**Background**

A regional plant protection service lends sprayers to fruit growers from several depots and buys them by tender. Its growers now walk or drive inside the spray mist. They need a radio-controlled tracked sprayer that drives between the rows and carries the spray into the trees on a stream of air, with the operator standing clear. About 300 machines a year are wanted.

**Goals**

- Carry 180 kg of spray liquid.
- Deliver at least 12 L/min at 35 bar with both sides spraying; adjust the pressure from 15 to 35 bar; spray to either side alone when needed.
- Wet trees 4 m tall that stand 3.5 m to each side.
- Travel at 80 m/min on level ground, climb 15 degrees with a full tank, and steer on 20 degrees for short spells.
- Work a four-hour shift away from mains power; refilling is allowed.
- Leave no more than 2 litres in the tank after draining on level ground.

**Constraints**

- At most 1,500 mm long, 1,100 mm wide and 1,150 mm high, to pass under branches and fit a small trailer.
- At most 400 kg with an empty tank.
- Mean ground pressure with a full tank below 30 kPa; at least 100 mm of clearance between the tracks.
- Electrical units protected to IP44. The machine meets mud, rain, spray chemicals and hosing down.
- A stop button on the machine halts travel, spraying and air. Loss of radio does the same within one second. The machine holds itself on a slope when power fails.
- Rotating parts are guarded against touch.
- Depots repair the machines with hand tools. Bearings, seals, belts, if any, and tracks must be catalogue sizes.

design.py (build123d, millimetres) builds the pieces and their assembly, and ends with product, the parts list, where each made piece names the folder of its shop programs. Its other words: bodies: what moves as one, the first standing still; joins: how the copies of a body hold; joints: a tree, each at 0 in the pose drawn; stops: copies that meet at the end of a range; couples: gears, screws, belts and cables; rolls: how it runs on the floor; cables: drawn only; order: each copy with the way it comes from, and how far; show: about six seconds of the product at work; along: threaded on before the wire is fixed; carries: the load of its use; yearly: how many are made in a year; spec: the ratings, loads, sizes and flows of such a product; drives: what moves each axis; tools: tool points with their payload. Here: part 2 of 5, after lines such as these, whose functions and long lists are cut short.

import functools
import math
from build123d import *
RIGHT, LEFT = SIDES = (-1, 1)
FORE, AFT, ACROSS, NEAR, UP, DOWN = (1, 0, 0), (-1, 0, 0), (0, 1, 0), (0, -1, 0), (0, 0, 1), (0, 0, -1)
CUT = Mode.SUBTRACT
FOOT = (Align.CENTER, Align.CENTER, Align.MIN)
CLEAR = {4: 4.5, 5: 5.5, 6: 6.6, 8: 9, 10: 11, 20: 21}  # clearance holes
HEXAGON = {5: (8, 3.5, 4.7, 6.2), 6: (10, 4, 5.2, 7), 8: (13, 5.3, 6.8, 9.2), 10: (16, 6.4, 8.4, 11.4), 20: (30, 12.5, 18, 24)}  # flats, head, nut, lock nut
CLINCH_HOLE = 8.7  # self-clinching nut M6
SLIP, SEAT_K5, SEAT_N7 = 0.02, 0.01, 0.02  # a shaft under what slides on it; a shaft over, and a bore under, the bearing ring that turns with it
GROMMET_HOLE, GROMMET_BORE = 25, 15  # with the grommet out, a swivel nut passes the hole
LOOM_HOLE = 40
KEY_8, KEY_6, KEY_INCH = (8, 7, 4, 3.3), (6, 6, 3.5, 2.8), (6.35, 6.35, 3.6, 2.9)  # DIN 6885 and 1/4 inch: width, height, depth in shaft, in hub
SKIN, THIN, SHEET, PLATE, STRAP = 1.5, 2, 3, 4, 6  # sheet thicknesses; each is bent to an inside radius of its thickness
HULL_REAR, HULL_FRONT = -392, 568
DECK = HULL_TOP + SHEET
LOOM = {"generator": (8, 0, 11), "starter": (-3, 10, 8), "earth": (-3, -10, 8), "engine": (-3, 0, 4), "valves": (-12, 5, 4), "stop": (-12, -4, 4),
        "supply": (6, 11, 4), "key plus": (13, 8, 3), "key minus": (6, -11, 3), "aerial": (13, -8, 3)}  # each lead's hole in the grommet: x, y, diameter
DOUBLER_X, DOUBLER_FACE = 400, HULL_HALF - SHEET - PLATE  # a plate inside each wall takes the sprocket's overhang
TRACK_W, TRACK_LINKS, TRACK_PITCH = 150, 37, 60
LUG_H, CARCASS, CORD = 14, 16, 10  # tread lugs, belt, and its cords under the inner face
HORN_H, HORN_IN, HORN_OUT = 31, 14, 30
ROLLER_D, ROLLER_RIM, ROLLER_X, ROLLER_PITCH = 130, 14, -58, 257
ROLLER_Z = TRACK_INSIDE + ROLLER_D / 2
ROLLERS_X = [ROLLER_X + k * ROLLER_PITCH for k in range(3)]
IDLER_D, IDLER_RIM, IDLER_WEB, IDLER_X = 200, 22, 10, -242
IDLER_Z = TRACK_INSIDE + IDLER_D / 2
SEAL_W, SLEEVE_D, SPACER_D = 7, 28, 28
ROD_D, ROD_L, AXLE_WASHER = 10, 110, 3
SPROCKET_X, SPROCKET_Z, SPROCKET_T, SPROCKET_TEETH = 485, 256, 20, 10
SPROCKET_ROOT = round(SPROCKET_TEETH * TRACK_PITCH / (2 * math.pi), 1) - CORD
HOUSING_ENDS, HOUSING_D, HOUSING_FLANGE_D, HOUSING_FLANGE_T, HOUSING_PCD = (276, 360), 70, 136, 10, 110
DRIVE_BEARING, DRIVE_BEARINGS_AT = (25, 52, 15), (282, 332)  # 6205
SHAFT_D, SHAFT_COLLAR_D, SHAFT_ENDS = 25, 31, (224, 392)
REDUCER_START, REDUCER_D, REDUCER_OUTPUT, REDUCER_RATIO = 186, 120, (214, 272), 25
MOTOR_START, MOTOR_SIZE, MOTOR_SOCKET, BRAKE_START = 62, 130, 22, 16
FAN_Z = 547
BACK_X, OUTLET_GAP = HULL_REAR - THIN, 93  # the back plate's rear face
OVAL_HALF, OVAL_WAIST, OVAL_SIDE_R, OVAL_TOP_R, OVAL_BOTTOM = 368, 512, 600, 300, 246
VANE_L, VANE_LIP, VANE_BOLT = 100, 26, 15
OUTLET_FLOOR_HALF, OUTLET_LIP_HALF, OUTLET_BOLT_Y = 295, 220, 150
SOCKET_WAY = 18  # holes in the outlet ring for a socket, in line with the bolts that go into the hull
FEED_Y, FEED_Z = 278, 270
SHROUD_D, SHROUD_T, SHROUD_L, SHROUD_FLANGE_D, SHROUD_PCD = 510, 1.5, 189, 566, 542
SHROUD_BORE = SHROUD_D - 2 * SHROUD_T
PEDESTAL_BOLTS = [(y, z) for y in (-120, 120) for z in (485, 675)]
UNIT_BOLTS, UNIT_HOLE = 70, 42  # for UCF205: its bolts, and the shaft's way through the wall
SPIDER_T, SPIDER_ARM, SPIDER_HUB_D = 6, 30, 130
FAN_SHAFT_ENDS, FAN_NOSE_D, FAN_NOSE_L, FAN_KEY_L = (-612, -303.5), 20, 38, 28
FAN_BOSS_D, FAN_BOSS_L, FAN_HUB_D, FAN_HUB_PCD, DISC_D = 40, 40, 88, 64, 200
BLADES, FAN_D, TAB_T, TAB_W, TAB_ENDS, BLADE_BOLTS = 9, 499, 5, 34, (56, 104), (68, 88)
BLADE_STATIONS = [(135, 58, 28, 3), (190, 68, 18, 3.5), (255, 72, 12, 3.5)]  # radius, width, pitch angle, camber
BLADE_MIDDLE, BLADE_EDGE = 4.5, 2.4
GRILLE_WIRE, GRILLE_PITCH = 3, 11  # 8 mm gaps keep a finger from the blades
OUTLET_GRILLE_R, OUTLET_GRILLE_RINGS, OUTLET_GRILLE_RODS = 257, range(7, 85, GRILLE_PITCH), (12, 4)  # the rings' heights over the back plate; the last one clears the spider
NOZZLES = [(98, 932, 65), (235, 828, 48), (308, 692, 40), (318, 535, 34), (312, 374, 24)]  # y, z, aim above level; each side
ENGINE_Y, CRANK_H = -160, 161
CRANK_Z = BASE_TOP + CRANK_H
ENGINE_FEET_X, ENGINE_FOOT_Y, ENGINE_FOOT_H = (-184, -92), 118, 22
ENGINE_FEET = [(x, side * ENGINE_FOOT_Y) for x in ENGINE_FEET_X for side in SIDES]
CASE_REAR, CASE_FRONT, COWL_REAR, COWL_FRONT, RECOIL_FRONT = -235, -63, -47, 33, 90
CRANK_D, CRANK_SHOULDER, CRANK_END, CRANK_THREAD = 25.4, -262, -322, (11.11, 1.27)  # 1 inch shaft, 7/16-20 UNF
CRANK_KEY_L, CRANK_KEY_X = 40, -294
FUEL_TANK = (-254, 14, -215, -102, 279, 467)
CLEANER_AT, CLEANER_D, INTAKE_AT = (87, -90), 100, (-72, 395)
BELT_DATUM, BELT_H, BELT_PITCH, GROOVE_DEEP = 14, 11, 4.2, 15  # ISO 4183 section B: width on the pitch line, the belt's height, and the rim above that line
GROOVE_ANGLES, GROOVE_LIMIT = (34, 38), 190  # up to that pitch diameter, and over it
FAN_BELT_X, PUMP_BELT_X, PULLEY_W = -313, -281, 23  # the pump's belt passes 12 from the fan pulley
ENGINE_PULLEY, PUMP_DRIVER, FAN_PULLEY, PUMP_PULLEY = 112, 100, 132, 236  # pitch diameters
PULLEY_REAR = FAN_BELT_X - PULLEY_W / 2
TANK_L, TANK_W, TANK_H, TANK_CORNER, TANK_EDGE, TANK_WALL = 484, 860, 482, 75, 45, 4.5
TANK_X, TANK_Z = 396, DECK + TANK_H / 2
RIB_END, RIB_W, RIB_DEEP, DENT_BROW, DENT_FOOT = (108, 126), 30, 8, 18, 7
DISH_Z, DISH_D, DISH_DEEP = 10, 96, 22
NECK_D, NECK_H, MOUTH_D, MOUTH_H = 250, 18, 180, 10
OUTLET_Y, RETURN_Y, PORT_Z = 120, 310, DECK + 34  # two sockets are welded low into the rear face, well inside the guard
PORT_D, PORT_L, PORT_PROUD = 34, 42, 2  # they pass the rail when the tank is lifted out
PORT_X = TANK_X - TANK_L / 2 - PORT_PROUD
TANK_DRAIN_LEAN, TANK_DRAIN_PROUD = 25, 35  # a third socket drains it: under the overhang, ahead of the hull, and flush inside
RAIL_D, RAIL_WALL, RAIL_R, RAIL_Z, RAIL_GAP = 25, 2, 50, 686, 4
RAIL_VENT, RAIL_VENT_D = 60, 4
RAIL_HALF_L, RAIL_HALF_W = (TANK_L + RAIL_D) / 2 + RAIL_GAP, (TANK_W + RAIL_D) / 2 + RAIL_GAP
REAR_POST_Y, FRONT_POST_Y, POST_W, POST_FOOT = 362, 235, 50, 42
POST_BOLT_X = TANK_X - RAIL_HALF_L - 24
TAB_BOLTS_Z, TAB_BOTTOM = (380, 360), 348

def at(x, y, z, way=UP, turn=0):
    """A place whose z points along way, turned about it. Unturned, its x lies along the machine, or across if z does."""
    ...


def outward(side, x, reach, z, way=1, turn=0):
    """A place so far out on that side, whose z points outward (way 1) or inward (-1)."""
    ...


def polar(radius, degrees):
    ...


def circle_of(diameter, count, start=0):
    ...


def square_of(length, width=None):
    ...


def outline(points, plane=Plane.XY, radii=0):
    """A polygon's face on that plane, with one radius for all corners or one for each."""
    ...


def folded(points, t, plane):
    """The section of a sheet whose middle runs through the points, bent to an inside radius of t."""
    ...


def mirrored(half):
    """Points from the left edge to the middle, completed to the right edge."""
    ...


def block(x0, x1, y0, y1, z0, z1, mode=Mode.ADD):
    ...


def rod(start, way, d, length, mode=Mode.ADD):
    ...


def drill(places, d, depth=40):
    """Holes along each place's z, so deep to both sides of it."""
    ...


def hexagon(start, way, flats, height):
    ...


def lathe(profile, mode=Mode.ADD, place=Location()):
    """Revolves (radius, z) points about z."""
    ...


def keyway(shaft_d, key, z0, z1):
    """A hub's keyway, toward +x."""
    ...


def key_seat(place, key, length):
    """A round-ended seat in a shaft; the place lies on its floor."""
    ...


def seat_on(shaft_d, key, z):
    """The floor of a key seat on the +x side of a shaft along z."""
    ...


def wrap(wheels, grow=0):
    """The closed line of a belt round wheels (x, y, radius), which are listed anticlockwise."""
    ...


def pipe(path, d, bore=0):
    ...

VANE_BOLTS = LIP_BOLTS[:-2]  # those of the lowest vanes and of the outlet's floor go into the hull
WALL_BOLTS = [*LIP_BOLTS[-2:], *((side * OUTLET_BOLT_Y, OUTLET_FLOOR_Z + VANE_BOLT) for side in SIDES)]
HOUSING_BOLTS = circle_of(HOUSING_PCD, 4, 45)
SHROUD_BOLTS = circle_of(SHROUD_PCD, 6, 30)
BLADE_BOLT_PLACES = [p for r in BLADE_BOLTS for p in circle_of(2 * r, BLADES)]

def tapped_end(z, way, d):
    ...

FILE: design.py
# ---------------------------------------------------------------- fan unit

def oval():
    """The outline of both fan plates, about the fan's axis: an arc each side and one over the top."""
    centre, waist, bottom = OVAL_HALF - OVAL_SIDE_R, OVAL_WAIST - FAN_Z, OVAL_BOTTOM - FAN_Z
    rise = math.sqrt((OVAL_SIDE_R - OVAL_TOP_R) ** 2 - centre ** 2)
    x, y = polar(OVAL_SIDE_R, math.degrees(math.atan2(rise, -centre)))
    foot = centre + math.sqrt(OVAL_SIDE_R ** 2 - (waist - bottom) ** 2)
    with BuildSketch() as plate:
        with BuildLine():
            for side in SIDES:
                ThreePointArc((side * foot, bottom), (side * OVAL_HALF, waist), (side * (centre + x), waist + y))
            ThreePointArc((centre + x, waist + y), (0, waist + rise + OVAL_TOP_R), (-centre - x, waist + y))
            Line((-foot, bottom), (foot, bottom))
        make_face()
    return plate.sketch


def make_back_plate():
    with BuildPart() as plate:
        extrude(oval(), THIN, dir=UP)
        drill([(0, 0)], UNIT_HOLE)
        drill(square_of(UNIT_BOLTS), CLEAR[10])
        drill([(y, z - FAN_Z) for y, z in PEDESTAL_BOLTS], CLEAR[8])
        drill([(y, z - FAN_Z) for y, z in VANE_BOLTS + WALL_BOLTS], CLEAR[6] + 0.4)
        drill([(side * FEED_Y, FEED_Z - FAN_Z) for side in SIDES], GROMMET_HOLE + 8)
    return plate.part


def make_outlet_grille():
    """Rings of square wire round the fan's mouth, on rods that are welded to the back plate at z = 0."""
    (count, d), half = OUTLET_GRILLE_RODS, GRILLE_WIRE / 2
    inner, outer = OUTLET_GRILLE_R - half, OUTLET_GRILLE_R + half
    with BuildPart() as grille:
        for z in OUTLET_GRILLE_RINGS:
            lathe([(inner, z - half), (outer, z - half), (outer, z + half), (inner, z + half)])
        for x, y in circle_of(2 * OUTLET_GRILLE_R - GRILLE_WIRE - d + 1, count, 15):
            rod((x, y, 0), UP, d, OUTLET_GRILLE_RINGS[-1] + 1)
    return grille.part


def make_outlet_ring():
    with BuildPart() as ring:
        extrude(oval(), THIN, dir=UP)
        drill([(0, 0)], SHROUD_BORE)
        drill(SHROUD_BOLTS, CLEAR[6])
        drill([(side * y, z - FAN_Z) for side in SIDES for y, z, aim in NOZZLES], 13.5)  # G1/4 stems
        drill([(side * FEED_Y, FEED_Z - FAN_Z) for side in SIDES], GROMMET_HOLE)
        drill([(y, z - FAN_Z) for y, z in WALL_BOLTS], SOCKET_WAY)
    return ring.part


def vane_section():
    return folded([(0, 0), (0, OUTLET_GAP - THIN / 2), (VANE_LIP, OUTLET_GAP - THIN / 2)], THIN, Plane.YZ)


def make_vane():
    """Its edge at z = 0 is welded to the outlet ring; its lip is bolted to the back plate."""
    with BuildPart() as vane:
        extrude(vane_section(), VANE_L / 2, both=True)
        drill([(0, VANE_BOLT, OUTLET_GAP)], CLEAR[6] + 0.4)
    return vane.part


def make_outlet_floor():
    with BuildPart() as floor:
        extrude(vane_section(), OUTLET_LIP_HALF, both=True)
        block(-OUTLET_FLOOR_HALF, OUTLET_FLOOR_HALF, -THIN / 2, THIN / 2, 0, OUTLET_GAP - 3 * THIN)
        drill([(side * OUTLET_BOLT_Y, VANE_BOLT, OUTLET_GAP) for side in SIDES], CLEAR[6] + 0.4)
    return floor.part


def make_shroud():
    with BuildPart() as shroud:
        Cylinder(SHROUD_D / 2, SHROUD_L, align=FOOT)
        Cylinder(SHROUD_BORE / 2, SHROUD_L, align=FOOT, mode=CUT)
    return shroud.part


def make_shroud_flange():
    with BuildPart() as flange:
        Cylinder(SHROUD_FLANGE_D / 2, SHEET, align=FOOT)
        drill([(0, 0)], SHROUD_BORE)
        drill(SHROUD_BOLTS, CLEAR[6])
    return flange.part


def make_bearing_spider():
    with BuildPart() as spider:
        with BuildSketch() as face:
            Circle(SPIDER_HUB_D / 2)
            with PolarLocations(SHROUD_PCD / 4, 3, 90):
                SlotCenterToCenter(SHROUD_PCD / 2, SPIDER_ARM)
            fillet(face.vertices().filter_by(lambda v: math.hypot(v.X, v.Y) < SPIDER_HUB_D and abs(v.Y) > 1), 30)
        extrude(amount=SPIDER_T)
        drill([(0, 0)], UNIT_HOLE)
        drill(square_of(UNIT_BOLTS), CLEAR[10])
        drill(circle_of(SHROUD_PCD, 3, 90), CLEAR[6])
    return spider.part


FAN_KEYS_AT = (FAN_SHAFT_ENDS[0] + FAN_NOSE_L / 2, FAN_SHAFT_ENDS[1] - FAN_NOSE_L / 2)


def make_fan_shaft():
    """z is the machine's x."""
    r, nose, (z0, z1) = SHAFT_D / 2, (FAN_NOSE_D - SLIP) / 2, FAN_SHAFT_ENDS
    a, b = z0 + FAN_NOSE_L, z1 - FAN_NOSE_L
    with BuildPart() as shaft:
        lathe([(0, z0), (nose - 0.5, z0), (nose, z0 + 0.5), (nose, a), (r - 0.5, a), (r, a + 0.5), (r, b - 0.5), (r - 0.5, b), (nose, b), (nose, z1 - 0.5), (nose - 0.5, z1), (0, z1)])
        tapped_end(z0, -1, 8)
        tapped_end(z1, 1, 8)
        for z in FAN_KEYS_AT:
            key_seat(seat_on(FAN_NOSE_D, KEY_6, z), KEY_6, FAN_KEY_L)
    return shaft.part


def make_fan_hub():
    """Its flange lies between the two discs, and is as thick as the blades' tabs."""
    bore, boss, end = FAN_NOSE_D / 2, FAN_BOSS_D / 2, FAN_BOSS_L / 2
    half = [(bore, end - 0.5), (bore + 0.5, end), (boss - 1, end), (boss, end - 1), (boss, TAB_T / 2), (FAN_HUB_D / 2, TAB_T / 2)]
    with BuildPart() as hub:
        lathe([*half, *((r, -z) for r, z in half[::-1])])
        keyway(FAN_NOSE_D, KEY_6, -end, end)
        drill(circle_of(FAN_HUB_PCD, 3, 60), CLEAR[8])
    return hub.part


def make_blade_disc():
    with BuildPart() as disc:
        Cylinder(DISC_D / 2, SHEET, align=FOOT)
        drill([(0, 0)], FAN_BOSS_D + 0.4)
        drill(circle_of(FAN_HUB_PCD, 3, 60), CLEAR[8])
        drill(BLADE_BOLT_PLACES, CLEAR[6])
    return disc.part


def blade_lines(radius, width, pitch, camber):
    """Trailing edge, crown and leading edge of the blade's middle surface at that radius."""
    rise = width / 2 * math.tan(math.radians(pitch))
    return [Vector(radius, -width / 2, -rise), Vector(radius, 0, camber), Vector(radius, width / 2, rise)]


def blade_section(station, middle, edge):
    lines = blade_lines(*station)
    top, bottom = ([p + Vector(0, 0, way * t / 2) for p, t in zip(lines, (edge, middle, edge))] for way in (1, -1))
    curve = lambda points: Edge.make_spline(points, parameters=[0, 0.5, 1])
    return Face(Wire([curve(top), Edge.make_line(top[2], bottom[2]), curve(bottom[::-1]), Edge.make_line(bottom[0], top[0])]))


def make_blade():
    """It reaches along x from a flat tab; the air comes from +z, and +y leads."""
    with BuildPart() as blade:
        block(*TAB_ENDS, -TAB_W / 2, TAB_W / 2, -TAB_T / 2, TAB_T / 2)
        root = blade_section((TAB_ENDS[1], TAB_W, 0, 0), TAB_T, TAB_T)
        loft([root, *(blade_section(station, BLADE_MIDDLE, BLADE_EDGE) for station in BLADE_STATIONS)], ruled=True)
        Cylinder(FAN_D / 2, 100, mode=Mode.INTERSECT)
        drill([(r, 0) for r in BLADE_BOLTS], 6.2)
    return blade.part


def vee_half(pitch_d, rise):
    """Half the width of a section B groove, and of the belt that is bent into it, so far above the pitch line."""
    return BELT_DATUM / 2 + rise * math.tan(math.radians(GROOVE_ANGLES[pitch_d > GROOVE_LIMIT] / 2))


def groove(pitch_d, z):
    """The points of a groove, in the order of rising z."""
    rim, top, low = pitch_d / 2 + BELT_PITCH, vee_half(pitch_d, BELT_PITCH), vee_half(pitch_d, BELT_PITCH - GROOVE_DEEP)
    return [(rim, z - top), (rim - GROOVE_DEEP, z - low), (rim - GROOVE_DEEP, z + low), (rim, z + top)]


ENGINE_PULLEY_FRONT, ENGINE_PULLEY_BOSS_D = PUMP_BELT_X + PULLEY_W / 2, 44
FAN_PULLEY_REAR = FAN_SHAFT_ENDS[1] - FAN_NOSE_L


def make_engine_pulley():
    """z is the machine's x."""
    rim, second, bore, step = ENGINE_PULLEY / 2 + BELT_PITCH, PUMP_DRIVER / 2 + BELT_PITCH, CRANK_D / 2, PULLEY_REAR + PULLEY_W
    with BuildPart() as pulley:
        lathe([(bore, PULLEY_REAR), (rim - 0.5, PULLEY_REAR), (rim, PULLEY_REAR + 0.5), *groove(ENGINE_PULLEY, FAN_BELT_X), (rim, step), (second, step + rim - second),
               *groove(PUMP_DRIVER, PUMP_BELT_X), (second, ENGINE_PULLEY_FRONT), (ENGINE_PULLEY_BOSS_D / 2, CRANK_SHOULDER), (bore + 0.5, CRANK_SHOULDER), (bore, CRANK_SHOULDER - 0.5)])
        keyway(CRANK_D, KEY_INCH, PULLEY_REAR, CRANK_SHOULDER)
    return pulley.part


def make_fan_pulley():
    rim, bore, boss, front = FAN_PULLEY / 2 + BELT_PITCH, FAN_NOSE_D / 2, FAN_BOSS_D / 2, PULLEY_REAR + PULLEY_W
    with BuildPart() as pulley:
        lathe([(bore, FAN_PULLEY_REAR + 0.5), (bore + 0.5, FAN_PULLEY_REAR), (boss - 1, FAN_PULLEY_REAR), (boss, FAN_PULLEY_REAR + 1), (boss, PULLEY_REAR), (rim - 0.5, PULLEY_REAR), (rim, PULLEY_REAR + 0.5),
               *groove(FAN_PULLEY, FAN_BELT_X), (rim, front - 0.5), (rim - 0.5, front), (bore, front)])
        keyway(FAN_NOSE_D, KEY_6, FAN_PULLEY_REAR, front)
    return pulley.part


# ---------------------------------------------------------------- tank and guard

def tank_dents(wall):
    """The X and the handle's dish that are pressed into each end, under z = 0; y is up."""
    ease = wall * math.tan(math.pi / 8)
    with BuildPart() as dents:
        for lean in SIDES:
            with BuildSketch(Plane.XY.offset(-RIB_DEEP)):
                SlotCenterPoint((0, 0), (RIB_END[0], lean * RIB_END[1]), RIB_W + 2 * ease)
            rib = extrude(amount=RIB_DEEP + 1, taper=-45, mode=Mode.PRIVATE)
            add(rib.fillet(DENT_FOOT + wall, rib.edges().group_by(Axis.Z)[0]))
        r = DISH_D / 2 + ease
        add(Pos(0, DISH_Z) * Solid.revolve(outline([(0, -DISH_DEEP), (r, -DISH_DEEP), (r + DISH_DEEP + 1, 1), (0, 1)], Plane.XZ, [0, DENT_FOOT + wall, 0, 0]), 360, Axis.Z))
    return dents.part


@functools.cache
def tank_body(wall=0, mouth=MOUTH_H):
    """The tank's outside, or with a wall the room in it, about its middle."""
    ease = wall * math.tan(math.pi / 8)  # how far a 45 degree corner moves along with the wall
    end, top = TANK_W / 2 - wall, TANK_H / 2 - wall
    with BuildPart() as body:
        with BuildSketch(Plane.XZ):
            RectangleRounded(TANK_L - 2 * wall, TANK_H - 2 * wall, TANK_CORNER - wall)
        extrude(amount=end, both=True)
        fillet(body.edges().filter_by(lambda e: abs(abs(e.center().Y) - end) < 0.01), TANK_EDGE - wall)
        for side in SIDES:
            add(outward(side, 0, end, 0, turn=90 + 90 * side) * tank_dents(wall), mode=CUT)
        neck, throat = NECK_D / 2 - ease, MOUTH_D / 2 + TANK_WALL - wall
        collar = [(0, top - 1), (neck + NECK_H + 1, top - 1), (neck, top + NECK_H), (throat, top + NECK_H), (throat, TANK_H / 2 + NECK_H + mouth), (0, TANK_H / 2 + NECK_H + mouth)]
        revolve(outline(collar, Plane.XZ, [0, 0, DENT_FOOT + TANK_WALL - wall, wall, 0, 0]), Axis.Z)
        ends = body.faces().filter_by(Plane.XZ).filter_by(lambda f: abs(f.center().Y) > end - 0.01)
        fillet([edge for face in ends for wire in face.inner_wires() for edge in wire.edges()], DENT_BROW - wall)
        fillet(body.edges().filter_by(GeomType.CIRCLE).filter_by(lambda e: abs(e.arc_center.Z - top) < 0.01), DENT_BROW + wall)
    return body.part


def drain_port(proud):
    """About the tank's middle: the point so far out from its lower front corner on the drain's axis, and the way out."""
    ahead, up = polar(1, TANK_DRAIN_LEAN - 90)
    return beyond(((TANK_L / 2 - TANK_CORNER, 0, TANK_CORNER - TANK_H / 2), (ahead, 0, up)), TANK_CORNER + proud)


def make_tank():
    with BuildPart() as tank:
        add(tank_body())
        add(tank_body(TANK_WALL), mode=CUT)
        for y in (OUTLET_Y, RETURN_Y):
            rod((PORT_X - TANK_X, y, PORT_Z - TANK_Z), FORE, PORT_D, PORT_L, CUT)
        rod(*drain_port(TANK_DRAIN_PROUD - PORT_L), PORT_D, PORT_L, CUT)
    return tank.part


def make_guard_rail():
    """Half the rail: a U round one end of the tank."""
    with BuildPart() as rail:
        with BuildLine() as path:
            FilletPolyline(*mirrored([(-RAIL_HALF_L, 0), (-RAIL_HALF_L, RAIL_HALF_W)]), radius=RAIL_R)
        pipe(path.wire(), RAIL_D, RAIL_D - 2 * RAIL_WALL)
        rod((-RAIL_HALF_L, RAIL_VENT, 0), DOWN, RAIL_VENT_D, RAIL_D, CUT)
    return rail.part


def make_rear_post():
    x = TANK_X - RAIL_HALF_L
    with BuildPart() as post:
        extrude(folded([(x - POST_FOOT, DECK + STRAP / 2), (x, DECK + STRAP / 2), (x, RAIL_Z - RAIL_D / 2)], STRAP, Plane.XZ), POST_W / 2, both=True)
        drill([(POST_BOLT_X, 0, DECK)], CLEAR[8])
    return post.part


def make_front_post():
    """It is cranked out from the front wall, and carries the tank's overhang."""
    wall, x = HULL_FRONT + SHEET + STRAP / 2, TANK_X + RAIL_HALF_L
    with BuildPart() as post:
        extrude(folded([(wall, TAB_BOTTOM), (wall, DECK - STRAP / 2), (x, DECK - STRAP / 2), (x, RAIL_Z - RAIL_D / 2)], STRAP, Plane.XZ), POST_W / 2, both=True)
        drill([at(wall, 0, z, FORE) for z in TAB_BOLTS_Z], CLEAR[6] + 1, 10)
    return post.part


# ---------------------------------------------------------------- catalogue units, to their data sheets

FLANGE_BEARING_UNIT_A = 95  # side of the flange
FLANGE_BEARING_UNIT_W = 68  # hub diameter at the flange
FLANGE_BEARING_UNIT_E = 70  # bolt spacing
FLANGE_BEARING_UNIT_HOLE = 12  # bolt hole
FLANGE_BEARING_UNIT_G = 14  # flange thickness
FLANGE_BEARING_UNIT_HUB = 27  # height of the housing
FLANGE_BEARING_UNIT_I = 16  # height of the bearing's middle
FLANGE_BEARING_UNIT_BORE = 25  # shaft diameter
FLANGE_BEARING_UNIT_SEAT = 52  # ball seat of the insert
FLANGE_BEARING_UNIT_B = 34.1  # inner ring's length
FLANGE_BEARING_UNIT_SHORT = 14.3  # inner ring from the middle to its short end
FLANGE_BEARING_UNIT_BO = 17  # insert's outer ring width
FLANGE_BEARING_UNIT_RIM = 33.7  # inner ring's outside
FLANGE_BEARING_UNIT_GRUB = 6  # two grub screws, 120 degrees apart
FLANGE_BEARING_UNIT_KEY = 3  # hexagon key for them
FLANGE_BEARING_UNIT_END = 5  # grub screws from the long end


def make_flange_bearing_unit_housing():
    with BuildPart() as housing:
        with BuildSketch():
            RectangleRounded(FLANGE_BEARING_UNIT_A, FLANGE_BEARING_UNIT_A, (FLANGE_BEARING_UNIT_A - FLANGE_BEARING_UNIT_E) / 2)
        extrude(amount=FLANGE_BEARING_UNIT_G)
        fillet(housing.edges().group_by(Axis.Z)[-1], 1.5)
        with Locations((0, 0, FLANGE_BEARING_UNIT_G)):
            Cone(FLANGE_BEARING_UNIT_W / 2 - 0.5, 0.46 * FLANGE_BEARING_UNIT_W, FLANGE_BEARING_UNIT_HUB - FLANGE_BEARING_UNIT_G, align=(Align.CENTER, Align.CENTER, Align.MIN))
        with Locations(Pos(0, 0, (FLANGE_BEARING_UNIT_G + FLANGE_BEARING_UNIT_HUB) / 2 + 1) * Rot(0, 0, -90) * Rot(0, 90, 0)):  # the grease nipple
            Cylinder(3.5, FLANGE_BEARING_UNIT_W / 2 + 4, align=(Align.CENTER, Align.CENTER, Align.MIN))
            Cylinder(2.2, FLANGE_BEARING_UNIT_W / 2 + 8, align=(Align.CENTER, Align.CENTER, Align.MIN))
        with Locations((0, 0, FLANGE_BEARING_UNIT_I)):
            Sphere(FLANGE_BEARING_UNIT_SEAT / 2 + 0.05, mode=Mode.SUBTRACT)  # the insert swivels in this seat
        with Locations((0, 0, FLANGE_BEARING_UNIT_I / 2)):
            Box(FLANGE_BEARING_UNIT_SEAT + 0.1, FLANGE_BEARING_UNIT_BO + 0.6, FLANGE_BEARING_UNIT_I, mode=Mode.SUBTRACT)  # the insert goes in here, turned on edge
        Cylinder(0.42 * FLANGE_BEARING_UNIT_A, 0.7 * FLANGE_BEARING_UNIT_G, mode=Mode.SUBTRACT)  # the back is hollow
        with GridLocations(FLANGE_BEARING_UNIT_E, FLANGE_BEARING_UNIT_E, 2, 2):
            Cylinder(FLANGE_BEARING_UNIT_HOLE / 2, 3 * FLANGE_BEARING_UNIT_G, mode=Mode.SUBTRACT)
    return housing.part


def make_flange_bearing_unit_outer_ring():
    with BuildPart() as ring:
        Sphere(FLANGE_BEARING_UNIT_SEAT / 2)
        Cylinder(FLANGE_BEARING_UNIT_SEAT, FLANGE_BEARING_UNIT_BO, mode=Mode.INTERSECT)
        Cylinder(FLANGE_BEARING_UNIT_RIM / 2 + 0.05, FLANGE_BEARING_UNIT_BO, mode=Mode.SUBTRACT)
        with Locations((0, 0, -FLANGE_BEARING_UNIT_BO / 2), (0, 0, FLANGE_BEARING_UNIT_BO / 2)):
            Cylinder(0.2 * FLANGE_BEARING_UNIT_RIM + 0.3 * FLANGE_BEARING_UNIT_SEAT, 2.4, mode=Mode.SUBTRACT)  # the seals lie a little deep
    return Pos(0, 0, FLANGE_BEARING_UNIT_I) * ring.part


def make_flange_bearing_unit_inner_ring():
    with BuildPart() as ring:
        Cylinder(FLANGE_BEARING_UNIT_RIM / 2, FLANGE_BEARING_UNIT_B, align=(Align.CENTER, Align.CENTER, Align.MIN))
        chamfer(ring.edges().filter_by(GeomType.CIRCLE), 0.6)
        Cylinder(FLANGE_BEARING_UNIT_BORE / 2, 3 * FLANGE_BEARING_UNIT_B, mode=Mode.SUBTRACT)
        for turn in (-100, 20):
            side = Pos(0, 0, FLANGE_BEARING_UNIT_B - FLANGE_BEARING_UNIT_END) * Rot(0, 0, turn) * Pos(FLANGE_BEARING_UNIT_RIM / 2, 0, 0) * Rot(0, 90, 0)
            with Locations(side):
                Cylinder(FLANGE_BEARING_UNIT_GRUB / 2, 1.6, mode=Mode.SUBTRACT)  # a grub screw, just under the surface
            with BuildSketch(Plane(side)):
                RegularPolygon(FLANGE_BEARING_UNIT_KEY / math.sqrt(3), 6)
            extrude(amount=-3, mode=Mode.SUBTRACT)
    return Pos(0, 0, FLANGE_BEARING_UNIT_I - FLANGE_BEARING_UNIT_SHORT) * ring.part


EMERGENCY_STOP_D = 22  # threaded body in the hole
EMERGENCY_STOP_COLLAR = 29.5  # collar diameter
EMERGENCY_STOP_COLLAR_H = 11  # collar height
EMERGENCY_STOP_HEAD = 40  # mushroom head diameter
EMERGENCY_STOP_HEAD_H = 19  # head height
EMERGENCY_STOP_RISE = 39  # head's top above the panel, without a key
EMERGENCY_STOP_TRAVEL = 5  # travel to the latch
EMERGENCY_STOP_KEY_D = 0  # lock barrel in the head, 0 for twist release
EMERGENCY_STOP_PANEL = 2  # panel thickness that it is drawn for
EMERGENCY_STOP_MAX_PANEL = 5  # thickest panel
EMERGENCY_STOP_NUT = 29  # fixing ring diameter
EMERGENCY_STOP_NUT_H = 6  # fixing ring height
EMERGENCY_STOP_DEEP = 47  # depth behind the panel's front, without solder tabs
EMERGENCY_STOP_BLOCK_W = 10  # width of one contact block
EMERGENCY_STOP_BLOCK_L = 38  # length of the contact blocks
EMERGENCY_STOP_BLOCKS = 1  # contact blocks side by side
EMERGENCY_STOP_SCREW = 5.5  # head of a terminal screw, turned from behind (0: solder tabs)
EMERGENCY_STOP_TERM_W = 0  # solder tab's width (0: screw terminals)
EMERGENCY_STOP_TERM_T = 0  # solder tab's thickness
EMERGENCY_STOP_TERM_L = 0  # solder tab's length


def make_emergency_stop_body():
    with BuildPart() as body:
        Cylinder(EMERGENCY_STOP_COLLAR / 2, EMERGENCY_STOP_COLLAR_H, align=(Align.CENTER, Align.CENTER, Align.MIN))
        fillet(body.edges().group_by(Axis.Z)[-1], 1.2)
        Cylinder(EMERGENCY_STOP_D / 2, EMERGENCY_STOP_MAX_PANEL + EMERGENCY_STOP_NUT_H + 2, rotation=(180, 0, 0), align=(Align.CENTER, Align.CENTER, Align.MIN))
        with Locations((0, 0, EMERGENCY_STOP_COLLAR_H)):
            Cylinder(0.41 * EMERGENCY_STOP_D + 0.15, 2 * EMERGENCY_STOP_TRAVEL + 2, mode=Mode.SUBTRACT)  # the head's stem slides here
    return body.part


def make_emergency_stop_head():
    with BuildPart() as head:
        with Locations((0, 0, EMERGENCY_STOP_RISE - EMERGENCY_STOP_HEAD_H / 2)):
            Cylinder(EMERGENCY_STOP_HEAD / 2, EMERGENCY_STOP_HEAD_H)
        fillet(head.edges().group_by(Axis.Z)[-1], 0.5 * EMERGENCY_STOP_HEAD_H)
        fillet(head.edges().group_by(Axis.Z)[0], 1.5)
        with Locations((0, 0, EMERGENCY_STOP_COLLAR_H - 0.8)):
            Cylinder(0.41 * EMERGENCY_STOP_D, EMERGENCY_STOP_RISE - EMERGENCY_STOP_COLLAR_H - 2, align=(Align.CENTER, Align.CENTER, Align.MIN))
        if EMERGENCY_STOP_KEY_D:
            with Locations((0, 0, EMERGENCY_STOP_RISE - 1)):
                Cylinder(EMERGENCY_STOP_KEY_D / 2, 5, align=(Align.CENTER, Align.CENTER, Align.MIN))
            with Locations((0, 0, EMERGENCY_STOP_RISE + 4)):
                Box(2, 0.55 * EMERGENCY_STOP_KEY_D, 6, mode=Mode.SUBTRACT)  # keyway
        else:
            with BuildSketch(Plane.XY.offset(EMERGENCY_STOP_RISE)):  # arrows that show the way to turn
                for a in (0, 120, 240):
                    SlotArc(CenterArc((0, 0), 0.19 * EMERGENCY_STOP_HEAD, a, 60), 0.035 * EMERGENCY_STOP_HEAD)
                    with Locations(Location((0.19 * EMERGENCY_STOP_HEAD * math.cos(math.radians(a)), 0.19 * EMERGENCY_STOP_HEAD * math.sin(math.radians(a)), 0), (0, 0, a + 30))):
                        RegularPolygon(0.07 * EMERGENCY_STOP_HEAD, 3)
            extrude(amount=-0.7, mode=Mode.SUBTRACT)
    return head.part


def make_emergency_stop_nut():
    with BuildPart() as nut:
        with Locations((0, 0, -EMERGENCY_STOP_PANEL - EMERGENCY_STOP_NUT_H / 2)):
            Cylinder(EMERGENCY_STOP_NUT / 2, EMERGENCY_STOP_NUT_H)
            with PolarLocations(EMERGENCY_STOP_NUT / 2, 12):
                Cylinder(0.05 * EMERGENCY_STOP_NUT, EMERGENCY_STOP_NUT_H, mode=Mode.SUBTRACT)
            Cylinder(EMERGENCY_STOP_D / 2, EMERGENCY_STOP_NUT_H, mode=Mode.SUBTRACT)
    return nut.part


def make_emergency_stop_contacts():
    top = -EMERGENCY_STOP_MAX_PANEL - EMERGENCY_STOP_NUT_H - 2
    with BuildPart() as contacts:
        with Locations((0, 0, top - 3)):
            Box(EMERGENCY_STOP_COLLAR, EMERGENCY_STOP_COLLAR, 6)  # coupling on the body's end
        fillet(contacts.edges().filter_by(Axis.Z), 2)
        with Locations((0, 0, (top - 6 - EMERGENCY_STOP_DEEP) / 2)):
            with GridLocations(EMERGENCY_STOP_BLOCK_W, 0, EMERGENCY_STOP_BLOCKS, 1):
                Box(EMERGENCY_STOP_BLOCK_W - 0.3, EMERGENCY_STOP_BLOCK_L, EMERGENCY_STOP_DEEP + top - 6)
        if EMERGENCY_STOP_SCREW:
            with GridLocations(EMERGENCY_STOP_BLOCK_W, EMERGENCY_STOP_BLOCK_L, EMERGENCY_STOP_BLOCKS, 2):
                with Locations((0, 0, 8 - EMERGENCY_STOP_DEEP)):
                    Box(4.5, 12, 4.5, mode=Mode.SUBTRACT)  # the wire goes in at the block's end
            with GridLocations(EMERGENCY_STOP_BLOCK_W, EMERGENCY_STOP_BLOCK_L - 10, EMERGENCY_STOP_BLOCKS, 2):
                with Locations((0, 0, -EMERGENCY_STOP_DEEP)):
                    Cylinder(EMERGENCY_STOP_SCREW / 2 + 0.5, 6, mode=Mode.SUBTRACT)
                with Locations((0, 0, 2.2 - EMERGENCY_STOP_DEEP)):
                    Cylinder(EMERGENCY_STOP_SCREW / 2, 2.4)  # terminal screw, sunk
                with Locations((0, 0, 1 - EMERGENCY_STOP_DEEP)):
                    Box(EMERGENCY_STOP_SCREW, 1, 1.6, mode=Mode.SUBTRACT)
        else:
            with Locations((0, 0, -EMERGENCY_STOP_DEEP - EMERGENCY_STOP_TERM_L / 2)):
                with GridLocations(EMERGENCY_STOP_BLOCK_W, EMERGENCY_STOP_BLOCK_L - 1.6 * EMERGENCY_STOP_TERM_W, EMERGENCY_STOP_BLOCKS, 2):
                    Box(EMERGENCY_STOP_TERM_W, EMERGENCY_STOP_TERM_T, EMERGENCY_STOP_TERM_L)
    return contacts.part


BALL_VALVE_D = 26.441  # thread, major diameter
BALL_VALVE_BORE = 20  # bore
BALL_VALVE_L = 62  # length, end to end
BALL_VALVE_DEEP = 14  # depth of the female thread
BALL_VALVE_AF = 32  # hexagon, across flats
BALL_VALVE_BALL = 28.0  # ball diameter
BALL_VALVE_STEM = 8  # stem diameter
BALL_VALVE_H = 48  # from the pipe's axis to the handle's top
BALL_VALVE_REACH = 92  # from the stem's axis to the lever's end


def make_ball_valve_body():
    with BuildPart() as body:
        with Locations(Rotation(0, 90, 0)):
            Cylinder(BALL_VALVE_BALL / 2 + 2.5, BALL_VALVE_L - 2 * BALL_VALVE_DEEP - 1)
        chamfer(body.edges().filter_by(GeomType.CIRCLE), 1.5)
        for side in (-1, 1):
            with BuildSketch(Plane.YZ.offset(side * BALL_VALVE_L / 2)):
                RegularPolygon(BALL_VALVE_AF / 2, 6, major_radius=False)
            extrude(amount=-side * (BALL_VALVE_DEEP + 1))
        Cylinder(BALL_VALVE_STEM / 2 + 3.5, 0.66 * BALL_VALVE_H, align=(Align.CENTER, Align.CENTER, Align.MIN))  # the stem's neck
        with Locations(Rotation(0, 90, 0)):
            Cylinder(BALL_VALVE_BORE / 2, BALL_VALVE_L, mode=Mode.SUBTRACT)
        with Locations(*[Location((side * (BALL_VALVE_L - BALL_VALVE_DEEP) / 2, 0, 0), (0, 90, 0)) for side in (-1, 1)]):
            Cylinder(BALL_VALVE_D / 2, BALL_VALVE_DEEP, mode=Mode.SUBTRACT)
        Sphere(BALL_VALVE_BALL / 2 + 0.15, mode=Mode.SUBTRACT)
        Cylinder(BALL_VALVE_STEM / 2 + 0.1, BALL_VALVE_H, align=(Align.CENTER, Align.CENTER, Align.MIN), mode=Mode.SUBTRACT)
    return body.part


def make_ball_valve_handle():
    low, thick, wide = 0.66 * BALL_VALVE_H + 0.3, 0.05 * BALL_VALVE_H + 0.5, 1.6 * BALL_VALVE_STEM + 3
    with BuildPart() as handle:
        Sphere(BALL_VALVE_BALL / 2)
        Cylinder(BALL_VALVE_STEM / 2, low + 2 * thick + 2, align=(Align.CENTER, Align.CENTER, Align.MIN))
        with Locations(Rotation(0, 90, 0)):
            Cylinder(BALL_VALVE_BORE / 2, BALL_VALVE_L, mode=Mode.SUBTRACT)
        with BuildSketch(Plane.XZ):  # the lever from the side: a cranked strip
            with BuildLine():
                lever = Polyline((-wide / 2, low + thick / 2), (wide * 0.7, low + thick / 2), (wide * 0.7 + 0.3 * BALL_VALVE_H, BALL_VALVE_H - thick), (BALL_VALVE_REACH - 1, BALL_VALVE_H - thick))
            trace(lever, thick)
        extrude(amount=wide / 2, both=True)
        with BuildSketch(Plane.YZ.offset(wide * 0.7 + 0.36 * BALL_VALVE_H)):  # the plastic sleeve
            with Locations((0, BALL_VALVE_H - thick)):
                RectangleRounded(wide + 3, 2 * thick, 0.9 * thick)
        extrude(amount=BALL_VALVE_REACH - wide * 0.7 - 0.36 * BALL_VALVE_H)
        with BuildSketch(Plane.XY.offset(low + thick)):  # the nut
            RegularPolygon(0.8 * BALL_VALVE_STEM, 6, major_radius=False)
        extrude(amount=0.55 * BALL_VALVE_STEM)
    return handle.part


# ---------------------------------------------------------------- standard parts

def hex_head(flats, height):
    bevel = 0.062 * flats
    hexagon((0, 0, 0), UP, flats, height)
    lathe([(0, 0), (flats / 2, 0), (0.58 * flats, bevel), (0.58 * flats, height - bevel), (flats / 2, height), (0, height)], Mode.INTERSECT)


def shank(d, length):
    lathe([(0, 0), (d / 2, 0), (d / 2, 0.6 - length), (d / 2 - 0.6, -length), (0, -length)])


@functools.cache
def make_bolt(d, length):
    with BuildPart() as bolt:
        hex_head(*HEXAGON.get(d, (16, 7))[:2])
        shank(d, length)
    return bolt.part


@functools.cache
def make_nut(d, lock=False):
    flats, _, height, locked = HEXAGON[d]
    with BuildPart() as nut:
        hex_head(flats, height)
        if lock:
            lathe([(0, height), (0.47 * flats, height), (0.4 * flats, locked), (0, locked)])
        drill([(0, 0)], d)
    return nut.part


@functools.cache
def make_washer(bore, outside, thick):
    with BuildPart() as washer:
        lathe([(bore / 2, 0), (outside / 2, 0), (outside / 2, thick), (bore / 2, thick)])
    return washer.part

def make_pan_screw(d, length, head, height):
    with BuildPart() as screw:
        lathe([(0, height), (0.3 * head, height), (head / 2, 0.45 * height), (head / 2, 0), (d / 2, 0), (d / 2, 0.12 * d - length), (0.38 * d, -length), (0, -length)])
        for turn in (0, 90):
            with Locations(at(0, 0, height, turn=turn)):
                Box(0.5 * head, 0.2 * d, height, mode=CUT)
    return screw.part


def make_threaded_rod():
    with BuildPart() as stud:
        shank(ROD_D, ROD_L)
    return stud.part


def make_clinch_nut():
    with BuildPart() as nut:
        lathe([(3, -0.9), (CLINCH_HOLE / 2, -0.9), (CLINCH_HOLE / 2, 0), (5.5, 0), (5.5, 4), (3, 4)])
    return nut.part


def make_inner_ring(bearing):
    return make_washer(bearing[0], bearing[0] + 8.6, bearing[2])


def make_outer_ring(bearing):
    """With its balls and shields."""
    inner, r, width = bearing[0] / 2 + 4.6, bearing[1] / 2, bearing[2]
    with BuildPart() as ring:
        lathe([(inner, 0.3), (r - 4, 0.3), (r - 4, 0), (r, 0), (r, width), (r - 4, width), (r - 4, width - 0.3), (inner, width - 0.3)])
    return ring.part


def make_circlip(clip):
    outer, band = clip[0] / 2, 0.089 * clip[0]
    with BuildPart() as ring:
        with BuildSketch():
            Circle(outer)
            with Locations((0, -0.2 * band)):
                Circle(outer - 0.8 * band, mode=CUT)
            with Locations((0, 3.2 - outer)):
                Rectangle(17, 6.4)
                Rectangle(7.4, 12, mode=CUT)
            Circle(outer, mode=Mode.INTERSECT)
            with Locations(*[(side * 6.2, 4.4 - outer) for side in SIDES]):
                Circle(1.25, mode=CUT)
        extrude(amount=clip[1])
    return ring.part


def make_seal(shaft, bore):
    """The air side lies on z = 0; a dust lip and a sprung lip touch the shaft."""
    r, rim = shaft / 2, bore / 2
    with BuildPart() as seal:
        lathe([(r + 1.5, 0), (rim - 0.5, 0), (rim, 0.7), (rim, SEAL_W - 0.7), (rim - 0.5, SEAL_W), (rim - 1.8, SEAL_W), (rim - 1.8, 2), (r + 2.4, 2), (r + 2.4, 6.6), (r + 1.6, 6.6), (r, 5), (r + 1.4, 2), (r, 0.7), (r, 0.3)])
    return seal.part


def make_key(key, length):
    with BuildPart() as bar:
        with BuildSketch():
            SlotOverall(length, key[0])
        extrude(amount=key[1])
    return bar.part


def make_grommet(hole, bore, panel):
    r, lip = hole / 2, 0.625 * hole
    with BuildPart() as grommet:
        lathe([(bore / 2, 2), (lip - 0.8, 2), (lip, 1), (lip, 0), (r, 0), (r, -panel), (r + 1.2, -panel), (r + 1.2, -panel - 0.5), (r - 0.5, -panel - 3), (bore / 2, -panel - 3)])
    return grommet.part


def make_loom_grommet():
    """Its web grips each lead in a hole of its own."""
    with BuildPart() as grommet:
        add(make_grommet(LOOM_HOLE, LOOM_HOLE - 6, PLATE))
        rod((0, 0, 2), DOWN, LOOM_HOLE - 2, 3)
        for x, y, d in LOOM.values():
            drill([(x, y)], d)
    return grommet.part


def make_gland():
    with BuildPart() as gland:
        hexagon((0, 0, 0), UP, 15, 3.5)
        lathe([(0, -8), (6, -8), (6, 5.5), (8.4, 5.5), (8.4, 16), (6, 22), (0, 22)])
        drill([(0, 0)], 6.5)
    return gland.part


TRACK_WHEELS = [(IDLER_X, IDLER_Z, IDLER_D / 2), (ROLLERS_X[-1], ROLLER_Z, ROLLER_D / 2), (SPROCKET_X, SPROCKET_Z, SPROCKET_ROOT)]


def make_track():
    """It lies in the XY plane as the machine's side does. Each link has two lugs, two horns, and a window for a tooth."""
    cords = wrap(TRACK_WHEELS, CORD)
    first = cords.param_at_point((SPROCKET_X, SPROCKET_Z + SPROCKET_ROOT + CORD, 0))

    def link(k):  # x along the track, y outward, on the cords
        u = (first + k / TRACK_LINKS) % 1
        return Location(Plane(cords @ u, -(cords % u), UP))

    def frustum(y0, y1, foot, top):
        return Solid.make_loft([Wire.make_polygon([(-w / 2, y, a), (w / 2, y, a), (w / 2, y, b), (-w / 2, y, b)]) for y, (w, a, b) in ((y0, foot), (y1, top))], ruled=True)

    edge, tread = TRACK_W / 2, CARCASS - CORD
    lugs = [frustum(tread - 3, tread + LUG_H, (38, side * 13, side * (edge - 0.5)), (13, side * 20, side * (edge - 12))) for side in SIDES]
    horns = [frustum(2 - CORD, -CORD - HORN_H, (22, side * HORN_IN, side * HORN_OUT), (6, side * (HORN_IN + 3), side * (HORN_OUT - 5))) for side in SIDES]
    window = Solid.make_box(36, 40, SPROCKET_T + 4, Plane((-18, -25, -SPROCKET_T / 2 - 2)))
    with BuildPart() as track:
        extrude(Face(wrap(TRACK_WHEELS, CARCASS), [wrap(TRACK_WHEELS)]), edge, both=True)
        add([link(k) * solid for k in range(TRACK_LINKS) for solid in lugs + horns])
        add([link(k + 0.5) * window for k in range(TRACK_LINKS)], mode=CUT)
    return track.part


def make_belt(driver_d, y, z, pitch_d):
    """From the engine's pulley to the one at y, z. It lies in the XY plane as the machine's y and z."""
    line = wrap([(ENGINE_Y, CRANK_Z, driver_d / 2), (y, z, pitch_d / 2)])
    section = [(rise, side * vee_half(pitch_d, rise)) for rise, side in ((BELT_PITCH, -1), (BELT_PITCH, 1), (BELT_PITCH - BELT_H, 1), (BELT_PITCH - BELT_H, -1))]
    with BuildPart() as belt:
        sweep(outline(section, Plane(line @ 0, (line % 0).cross(Vector(UP)), line % 0)), line)
    return belt.part


def make_grille():
    """Wire rings on six spokes, each with an eye that lies on z = 0."""
    r, stand = GRILLE_WIRE / 2, 5
    with BuildPart() as grille:
        rod((0, 0, stand - 2), UP, 90, 4)
        for radius in range(54, int(SHROUD_BORE / 2), GRILLE_PITCH):
            with Locations((0, 0, stand + 2.5)):
                Torus(radius, r)
        for x, y in SHROUD_BOLTS:
            way = Vector(x, y).normalized()
            rod(way * 40 + Vector(0, 0, stand - 0.2), way, 4, SHROUD_PCD / 2 - 44)
            rod((x, y, 0), UP, 15, stand + 2.5)
        drill(SHROUD_BOLTS, CLEAR[6])
    return grille.part


# ---------------------------------------------------------------- gearmotor: z is the distance from the machine's middle

def make_reducer_case():
    wall = DOUBLER_FACE
    with BuildPart() as case:
        lathe([(0, REDUCER_START), (REDUCER_D / 2 - 8, REDUCER_START), (REDUCER_D / 2 - 8, REDUCER_START + 20), (REDUCER_D / 2, REDUCER_START + 24), (REDUCER_D / 2, wall - 44), (46, wall - 34), (46, wall - 20),
               (HOUSING_FLANGE_D / 2, wall - 20), (HOUSING_FLANGE_D / 2, wall), (0, wall)])
        lathe([(0, REDUCER_START), (11.1, REDUCER_START), (11.1, REDUCER_OUTPUT[0] - 0.1), (25.1, REDUCER_OUTPUT[0] - 0.1), (25.1, REDUCER_OUTPUT[1]), (HOUSING_D / 2 + 0.05, REDUCER_OUTPUT[1]), (HOUSING_D / 2 + 0.05, wall), (0, wall)], CUT)
        drill([(x, y, wall) for x, y in HOUSING_BOLTS], 10, 20)
    return case.part


def make_reducer_output():
    """The planet carrier: a keyed socket, whose nose reaches the inner bearing."""
    floor, nose = SHAFT_ENDS[0] - 0.3, DRIVE_BEARINGS_AT[0] - 0.2
    with BuildPart() as carrier:
        rod((0, 0, REDUCER_OUTPUT[0]), UP, 50, REDUCER_OUTPUT[1] - REDUCER_OUTPUT[0])
        rod((0, 0, REDUCER_OUTPUT[1]), UP, 34, nose - REDUCER_OUTPUT[1])
        rod((0, 0, floor), UP, SHAFT_D, nose - floor, CUT)
        keyway(SHAFT_D, KEY_8, floor, nose)
    return carrier.part


def make_motor_stator():
    with BuildPart() as stator:
        with BuildSketch(Plane.XY.offset(MOTOR_START)):
            RectangleRounded(MOTOR_SIZE, MOTOR_SIZE, 22)
        extrude(amount=REDUCER_START - MOTOR_START)
        with Locations(*[(x, side * MOTOR_SIZE / 2, (MOTOR_START + REDUCER_START) / 2) for x in range(-32, 33, 16) for side in SIDES]):
            Box(7, 8, 90, mode=CUT)  # cooling ribs
        block(-MOTOR_SIZE / 2 - MOTOR_SOCKET, 0, -20, 20, MOTOR_START + 8, MOTOR_START + 48)  # socket for phases, Hall sensors and brake
        rod((0, 0, MOTOR_START + 14), UP, 71, 96, CUT)
        drill([(0, 0, MOTOR_START)], 22.2, 200)
    return stator.part


def make_motor_rotor():
    """With the brake's disc at its tail and the sun pinion at its nose."""
    with BuildPart() as rotor:
        rod((0, 0, BRAKE_START + 4), UP, 22, REDUCER_OUTPUT[0] - BRAKE_START - 4.5)
        rod((0, 0, MOTOR_START + 14.1), UP, 70, 95.8)
        rod((0, 0, MOTOR_START - 8), UP, 80, 6)
    return rotor.part


def make_motor_brake():
    with BuildPart() as brake:
        lathe([(0, BRAKE_START), (48, BRAKE_START), (51, BRAKE_START + 3), (51, MOTOR_START), (41, MOTOR_START), (41, MOTOR_START - 8.3), (11.2, MOTOR_START - 8.3), (11.2, BRAKE_START + 3), (0, BRAKE_START + 3)])
        block(-68, -48, -8, 8, BRAKE_START + 20, BRAKE_START + 26)  # the hand release, for towing
    return brake.part


# ---------------------------------------------------------------- engine: x is the machine's, the origin lies on the base under the crankshaft

GOVERNOR_Y, GOVERNOR_PIVOT, GOVERNOR_KNOB = -119, (-155, 157), (-117, 177)
INJECTION_X, DIPSTICK, STARTER_AT, SILENCER_AT = -131, (-216, -112, 50), (152, 205), (160, 398)
FILLER_AT, GENERATOR_PLUG = (-124, -152), (-16, -167)
CRANK_TAP, CRANK_BOLT_L = 28, 31.75
INJECTION_Y, STOP_SOLENOID = -113, (INJECTION_X - 14, 242, 20, 27)  # the solenoid's face on the pump, its height, diameter and length
RELAY_AT, RELAY = (-188, STARTER_AT[0], STARTER_AT[1] + 40), (28, 28, 30)  # on the starter
COWL_SCREW_X, COWL_SCREWS = -37, [(90.8, 286.7, 37.1), (93.6, 41.2, -52)]  # y, z and the rise of its axis; each side


def cowl_outline(x, grow=0):
    r = 152 + grow
    with BuildSketch(Plane.YZ.offset(x)) as face:
        with BuildLine():
            (y, z), top = polar(r, 24), (68 + grow, CRANK_H + r + 4)
            ThreePointArc((-y, CRANK_H + z), (0, CRANK_H - r), (y, CRANK_H + z))
            Polyline((y, CRANK_H + z), top, (-top[0], top[1]), (-y, CRANK_H + z))
        make_face()
        fillet(face.vertices(), 40)
    return face.sketch


def make_engine_block():
    """Crankcase, finned cylinder, head, rocker cover and intake pipe."""
    middle, front = -150, CASE_FRONT - 6
    with BuildPart() as case:
        extrude(outline([(-96, 6), (96, 6), (112, 120), (112, 225), (66, 262), (-70, 262), (-100, 246), (-100, 110)], Plane.YZ.offset(CASE_REAR), 12), front - CASE_REAR, dir=FORE)
        fillet(case.edges().group_by(Axis.X)[0], 9)
        extrude(cowl_outline(front, -3), CASE_FRONT - front, dir=FORE)
        for x in ENGINE_FEET_X:
            block(x - 19, x + 19, -132, 132, 0, ENGINE_FOOT_H)
        rod((CASE_REAR + 1, 0, CRANK_H), AFT, 72, 7)
        for z, d, length in ((197, 19, 44), (111, 20, 58), (86, 11, 52), (66, 11, 60)):  # bosses of the side cover's bolts
            rod((CASE_REAR + 7, -99, z), FORE, d, length)
            hexagon((CASE_REAR + 7, -99, z), AFT, 0.7 * d, 8)
        block(-208, -203, -103, -90, 40, 240)  # the side cover's joint
        for x in (-164, -140, -112, -78):
            block(x - 2, x + 2, -105, -90, 20, 190 if x > -120 else 72)
        for z in (48, 70):
            block(-168, -76, -104, -90, z - 2, z + 2)
        rod((-154, -90, 21), NEAR, 28, 20)
        hexagon((-154, -110, 21), NEAR, 17, 8)  # drain plug
        rod((DIPSTICK[0], -90, 36), (0, -22, 14), 28, 26)
        rod((GOVERNOR_PIVOT[0], -90, GOVERNOR_PIVOT[1]), NEAR, 44, -90 - GOVERNOR_Y)
        block(INJECTION_X - 26, INJECTION_X + 26, -124, -90, 200, 222)
        rod((-92, -90, 222), NEAR, 24, 18)
        block(middle - 48, middle + 48, -48, 48, 262, 362)
        for z in range(268, 360, 10):
            block(middle - 68, middle + 68, -68, 68, z, z + 3)
        with BuildSketch(Plane.XY.offset(362)):
            with Locations((middle, 0)):
                RectangleRounded(140, 136, 18)
        extrude(amount=66)
        with BuildSketch(Plane.XY.offset(428)):
            with Locations((middle, -10)):
                RectangleRounded(112, 90, 26)
        extrude(amount=40, taper=10)
        for x in (-190, -110):  # arms that carry the fuel tank
            block(x - 10, x + 10, FUEL_TANK[3], -60, 405, 425)
        with BuildLine() as intake:
            FilletPolyline((middle + 60, -28, INTAKE_AT[1]), (-45, -28, INTAKE_AT[1]), (-10, *INTAKE_AT), (COWL_FRONT, *INTAKE_AT), radius=40)
        pipe(intake.wire(), 42)
        rod((CASE_REAR - 6, 0, CRANK_H), FORE, 30.2, 46, CUT)
        drill([(x, y, 0) for x, y in ENGINE_FEET], CLEAR[10], ENGINE_FOOT_H)
    return case.part


def make_engine_crankshaft():
    """Along z, which is the machine's x."""
    r = (CRANK_D - SLIP) / 2
    with BuildPart() as shaft:
        lathe([(CRANK_THREAD[0] / 2, CRANK_END), (r - 1, CRANK_END), (r, CRANK_END + 1), (r, CRANK_SHOULDER), (15, CRANK_SHOULDER), (15, CASE_REAR + 39.9), (0, CASE_REAR + 39.9), (0, CRANK_END + CRANK_TAP), (CRANK_THREAD[0] / 2, CRANK_END + CRANK_TAP)])
        key_seat(seat_on(CRANK_D, KEY_INCH, CRANK_KEY_X), KEY_INCH, CRANK_KEY_L)
    return shaft.part


def make_engine_cowl():
    with BuildPart() as cowl:
        extrude(cowl_outline(COWL_REAR), COWL_FRONT - COWL_REAR, dir=FORE)
        fillet(cowl.edges().group_by(Axis.X)[-1], 16)
        extrude(cowl_outline(COWL_REAR, -2), COWL_FRONT - COWL_REAR - 12, dir=FORE, mode=CUT)
    return cowl.part


def make_engine_cowl_seal():
    with BuildPart() as seal:
        extrude(cowl_outline(CASE_FRONT, 1), COWL_REAR - CASE_FRONT, dir=FORE)
        extrude(cowl_outline(CASE_FRONT, -8), COWL_REAR - CASE_FRONT, dir=FORE, mode=CUT)
    return seal.part


def make_engine_recoil():
    """The recoil starter, over the flywheel's generator."""
    with BuildPart() as recoil:
        lathe([(0, COWL_FRONT), (108, COWL_FRONT), (108, COWL_FRONT + 3), (97, COWL_FRONT + 3), (97, RECOIL_FRONT - 5), (92, RECOIL_FRONT), (0, RECOIL_FRONT)], place=at(0, 0, CRANK_H, FORE))
        rod((COWL_FRONT, 0, CRANK_H), FORE, 188, 38, CUT)
        with BuildSketch(at(40, 0, CRANK_H, FORE), at(56, 0, CRANK_H, FORE)):  # air slots
            with PolarLocations(95, 30, 3):
                Rectangle(12, 10)
        extrude(amount=12, mode=CUT)
        rod((74, -80, 176), (0, -30, 22), 20, 36)
        with BuildSketch(Plane((78, -108, 200), (54, 0, 28), (0, -1, 0))):
            RectangleRounded(64, 24, 7)
        extrude(amount=9, both=True)
    return recoil.part


def make_engine_fuel_tank():
    x0, x1, y0, y1, z0, z1 = FUEL_TANK
    with BuildPart() as tank:
        with BuildSketch(Plane.XZ.offset(-y1)):
            with Locations(((x0 + x1) / 2, (z0 + z1) / 2)):
                RectangleRounded(x1 - x0 - 4, z1 - z0 - 4, 36)
        extrude(amount=y1 - y0)
        fillet(tank.edges().group_by(Axis.Y)[0], 22)
        with BuildSketch(Plane.XZ.offset(-y1 + 36)):  # the welded seam
            with Locations(((x0 + x1) / 2, (z0 + z1) / 2)):
                RectangleRounded(x1 - x0 + 2, z1 - z0 + 2, 39)
        extrude(amount=2)
        rod((*FILLER_AT, z1 - 4), UP, 54, 16)
        for x in (-190, -62):
            block(x - 2, x + 2, y1 - 60, y1 - 30, z1 - 4, z1 + 12)
    return tank.part


def make_engine_filler_cap():
    with BuildPart() as cap:
        rod((*FILLER_AT, FUEL_TANK[5] + 12), UP, 62, 21)
        fillet(cap.edges().group_by(Axis.Z)[-1], 4)
        for x, y in circle_of(66, 12):
            rod((FILLER_AT[0] + x, FILLER_AT[1] + y, FUEL_TANK[5]), UP, 10, 40, CUT)
    return cap.part


def make_engine_air_cleaner():
    r, (x, y) = CLEANER_D / 2, CLEANER_AT
    with BuildPart() as cleaner:
        lathe([(0, 276), (r - 4, 276), (r - 1, 280), (r - 1, 369), (r + 3, 371), (r + 3, 376), (r, 378), (r, 461), (r - 5, 467), (19, 467), (19, 481), (45, 481), (46, 484), (30, 502), (20, 507), (0, 508)], place=at(x, y, 0))
        rod((COWL_FRONT, *INTAKE_AT), FORE, 46, 30)
        for side in SIDES:  # the oil bath's two catches
            block(x - 4, x + 4, y + side * (r - 3), y + side * (r + 5), 300, 382)
            block(x - 8, x + 8, y + side * (r - 3), y + side * (r + 8), 328, 356)
    return cleaner.part


def make_engine_governor():
    """The speed lever on its plate."""
    plate = [(-198, 198), (-190, 170), (-180, 150), (-173, 72), (-134, 72), (-116, 135), (-100, 140), (-80, 155), (-84, 194)]
    face = Plane.XZ.offset(-GOVERNOR_Y)
    with BuildPart() as governor:
        extrude(outline(plate, face, 4), 2, dir=NEAR)
        extrude(outline([(-174, 140), (-162, 84), (-146, 84), (-126, 140)], face.offset(2), 6), 2, dir=NEAR)
        x, z = GOVERNOR_PIVOT
        for d, length in ((46, 7), (24, 10)):
            rod((x, GOVERNOR_Y, z), NEAR, d, length)
        hexagon((x, GOVERNOR_Y - 10, z), NEAR, 10, 5)
        with BuildSketch(face.offset(4)):
            SlotCenterPoint((x, z), (x - 40, z - 19), 13)
        extrude(amount=2)
    return governor.part


def make_engine_knob():
    """The head of the speed lever and of the dipstick."""
    with BuildPart() as knob:
        lathe([(0, 0), (7, 0), (7, 7), (14, 9), (14, 18), (11, 21), (0, 21)])
        block(-14, 14, -2.5, 2.5, 18, 27)
    return knob.part


def make_engine_injection():
    """Injection pump, its pipe to the head, and the fuel cock."""
    y = INJECTION_Y
    with BuildPart() as pump:
        with BuildSketch(Plane.XY.offset(222)):
            with Locations((INJECTION_X, y)):
                SlotOverall(50, 22)
        extrude(amount=9)
        rod((INJECTION_X, y, 231), UP, 21, 18)
        hexagon((INJECTION_X, y, 249), UP, 15, 14)
        with BuildLine() as line:
            FilletPolyline((INJECTION_X, y, 262), (INJECTION_X, y, 275), (-162, y, 275), (-196, y, 246), (-216, y + 8, 272), radius=7)
        pipe(line.wire(), 6)
        rod((STOP_SOLENOID[0], y, STOP_SOLENOID[1]), FORE, 14, 14)
        rod((INJECTION_X, y, 241), (48, -40, 25), 10, 66)
        block(-96, -58, -166, -146, 264, FUEL_TANK[4] + 2)
        hexagon((-77, -166, 270), NEAR, 12, 6)
    return pump.part


def make_engine_stop_solenoid():
    """It holds the injection pump's inlet open while it has current; without it the engine stops."""
    x, z, d, length = STOP_SOLENOID
    with BuildPart() as solenoid:
        hexagon((x, INJECTION_Y, z), AFT, 17, 5)
        rod((x - 5, INJECTION_Y, z), AFT, d, length - 5)
    return solenoid.part


def make_engine_start_relay():
    with BuildPart() as relay:
        Box(*RELAY, align=FOOT)
        fillet(relay.edges().filter_by(Axis.Z), 3)
    return relay.part


def make_engine_cowl_screw():
    with BuildPart() as screw:
        rod((0, 0, 0), UP, 13, 1.5)
        hexagon((0, 0, 1.5), UP, 10, 5)
    return screw.part


def make_engine_plug():
    """The generator's round plug, clipped to the cowl."""
    x, y = GENERATOR_PLUG
    with BuildPart() as plug:
        lathe([(0, 183), (11, 183), (12, 186), (12, 206), (13.5, 206), (13.5, 228), (10, 229), (10, 242), (0, 242)], place=at(x, y, 0))
        block(x - 6, x + 6, y, -140, 208, 216)
        rod((x, y, 190), (1, 0, -0.25), 11, 22)
        extrude(cowl_outline(COWL_REAR), COWL_FRONT - COWL_REAR, dir=FORE, mode=CUT)
    return plug.part
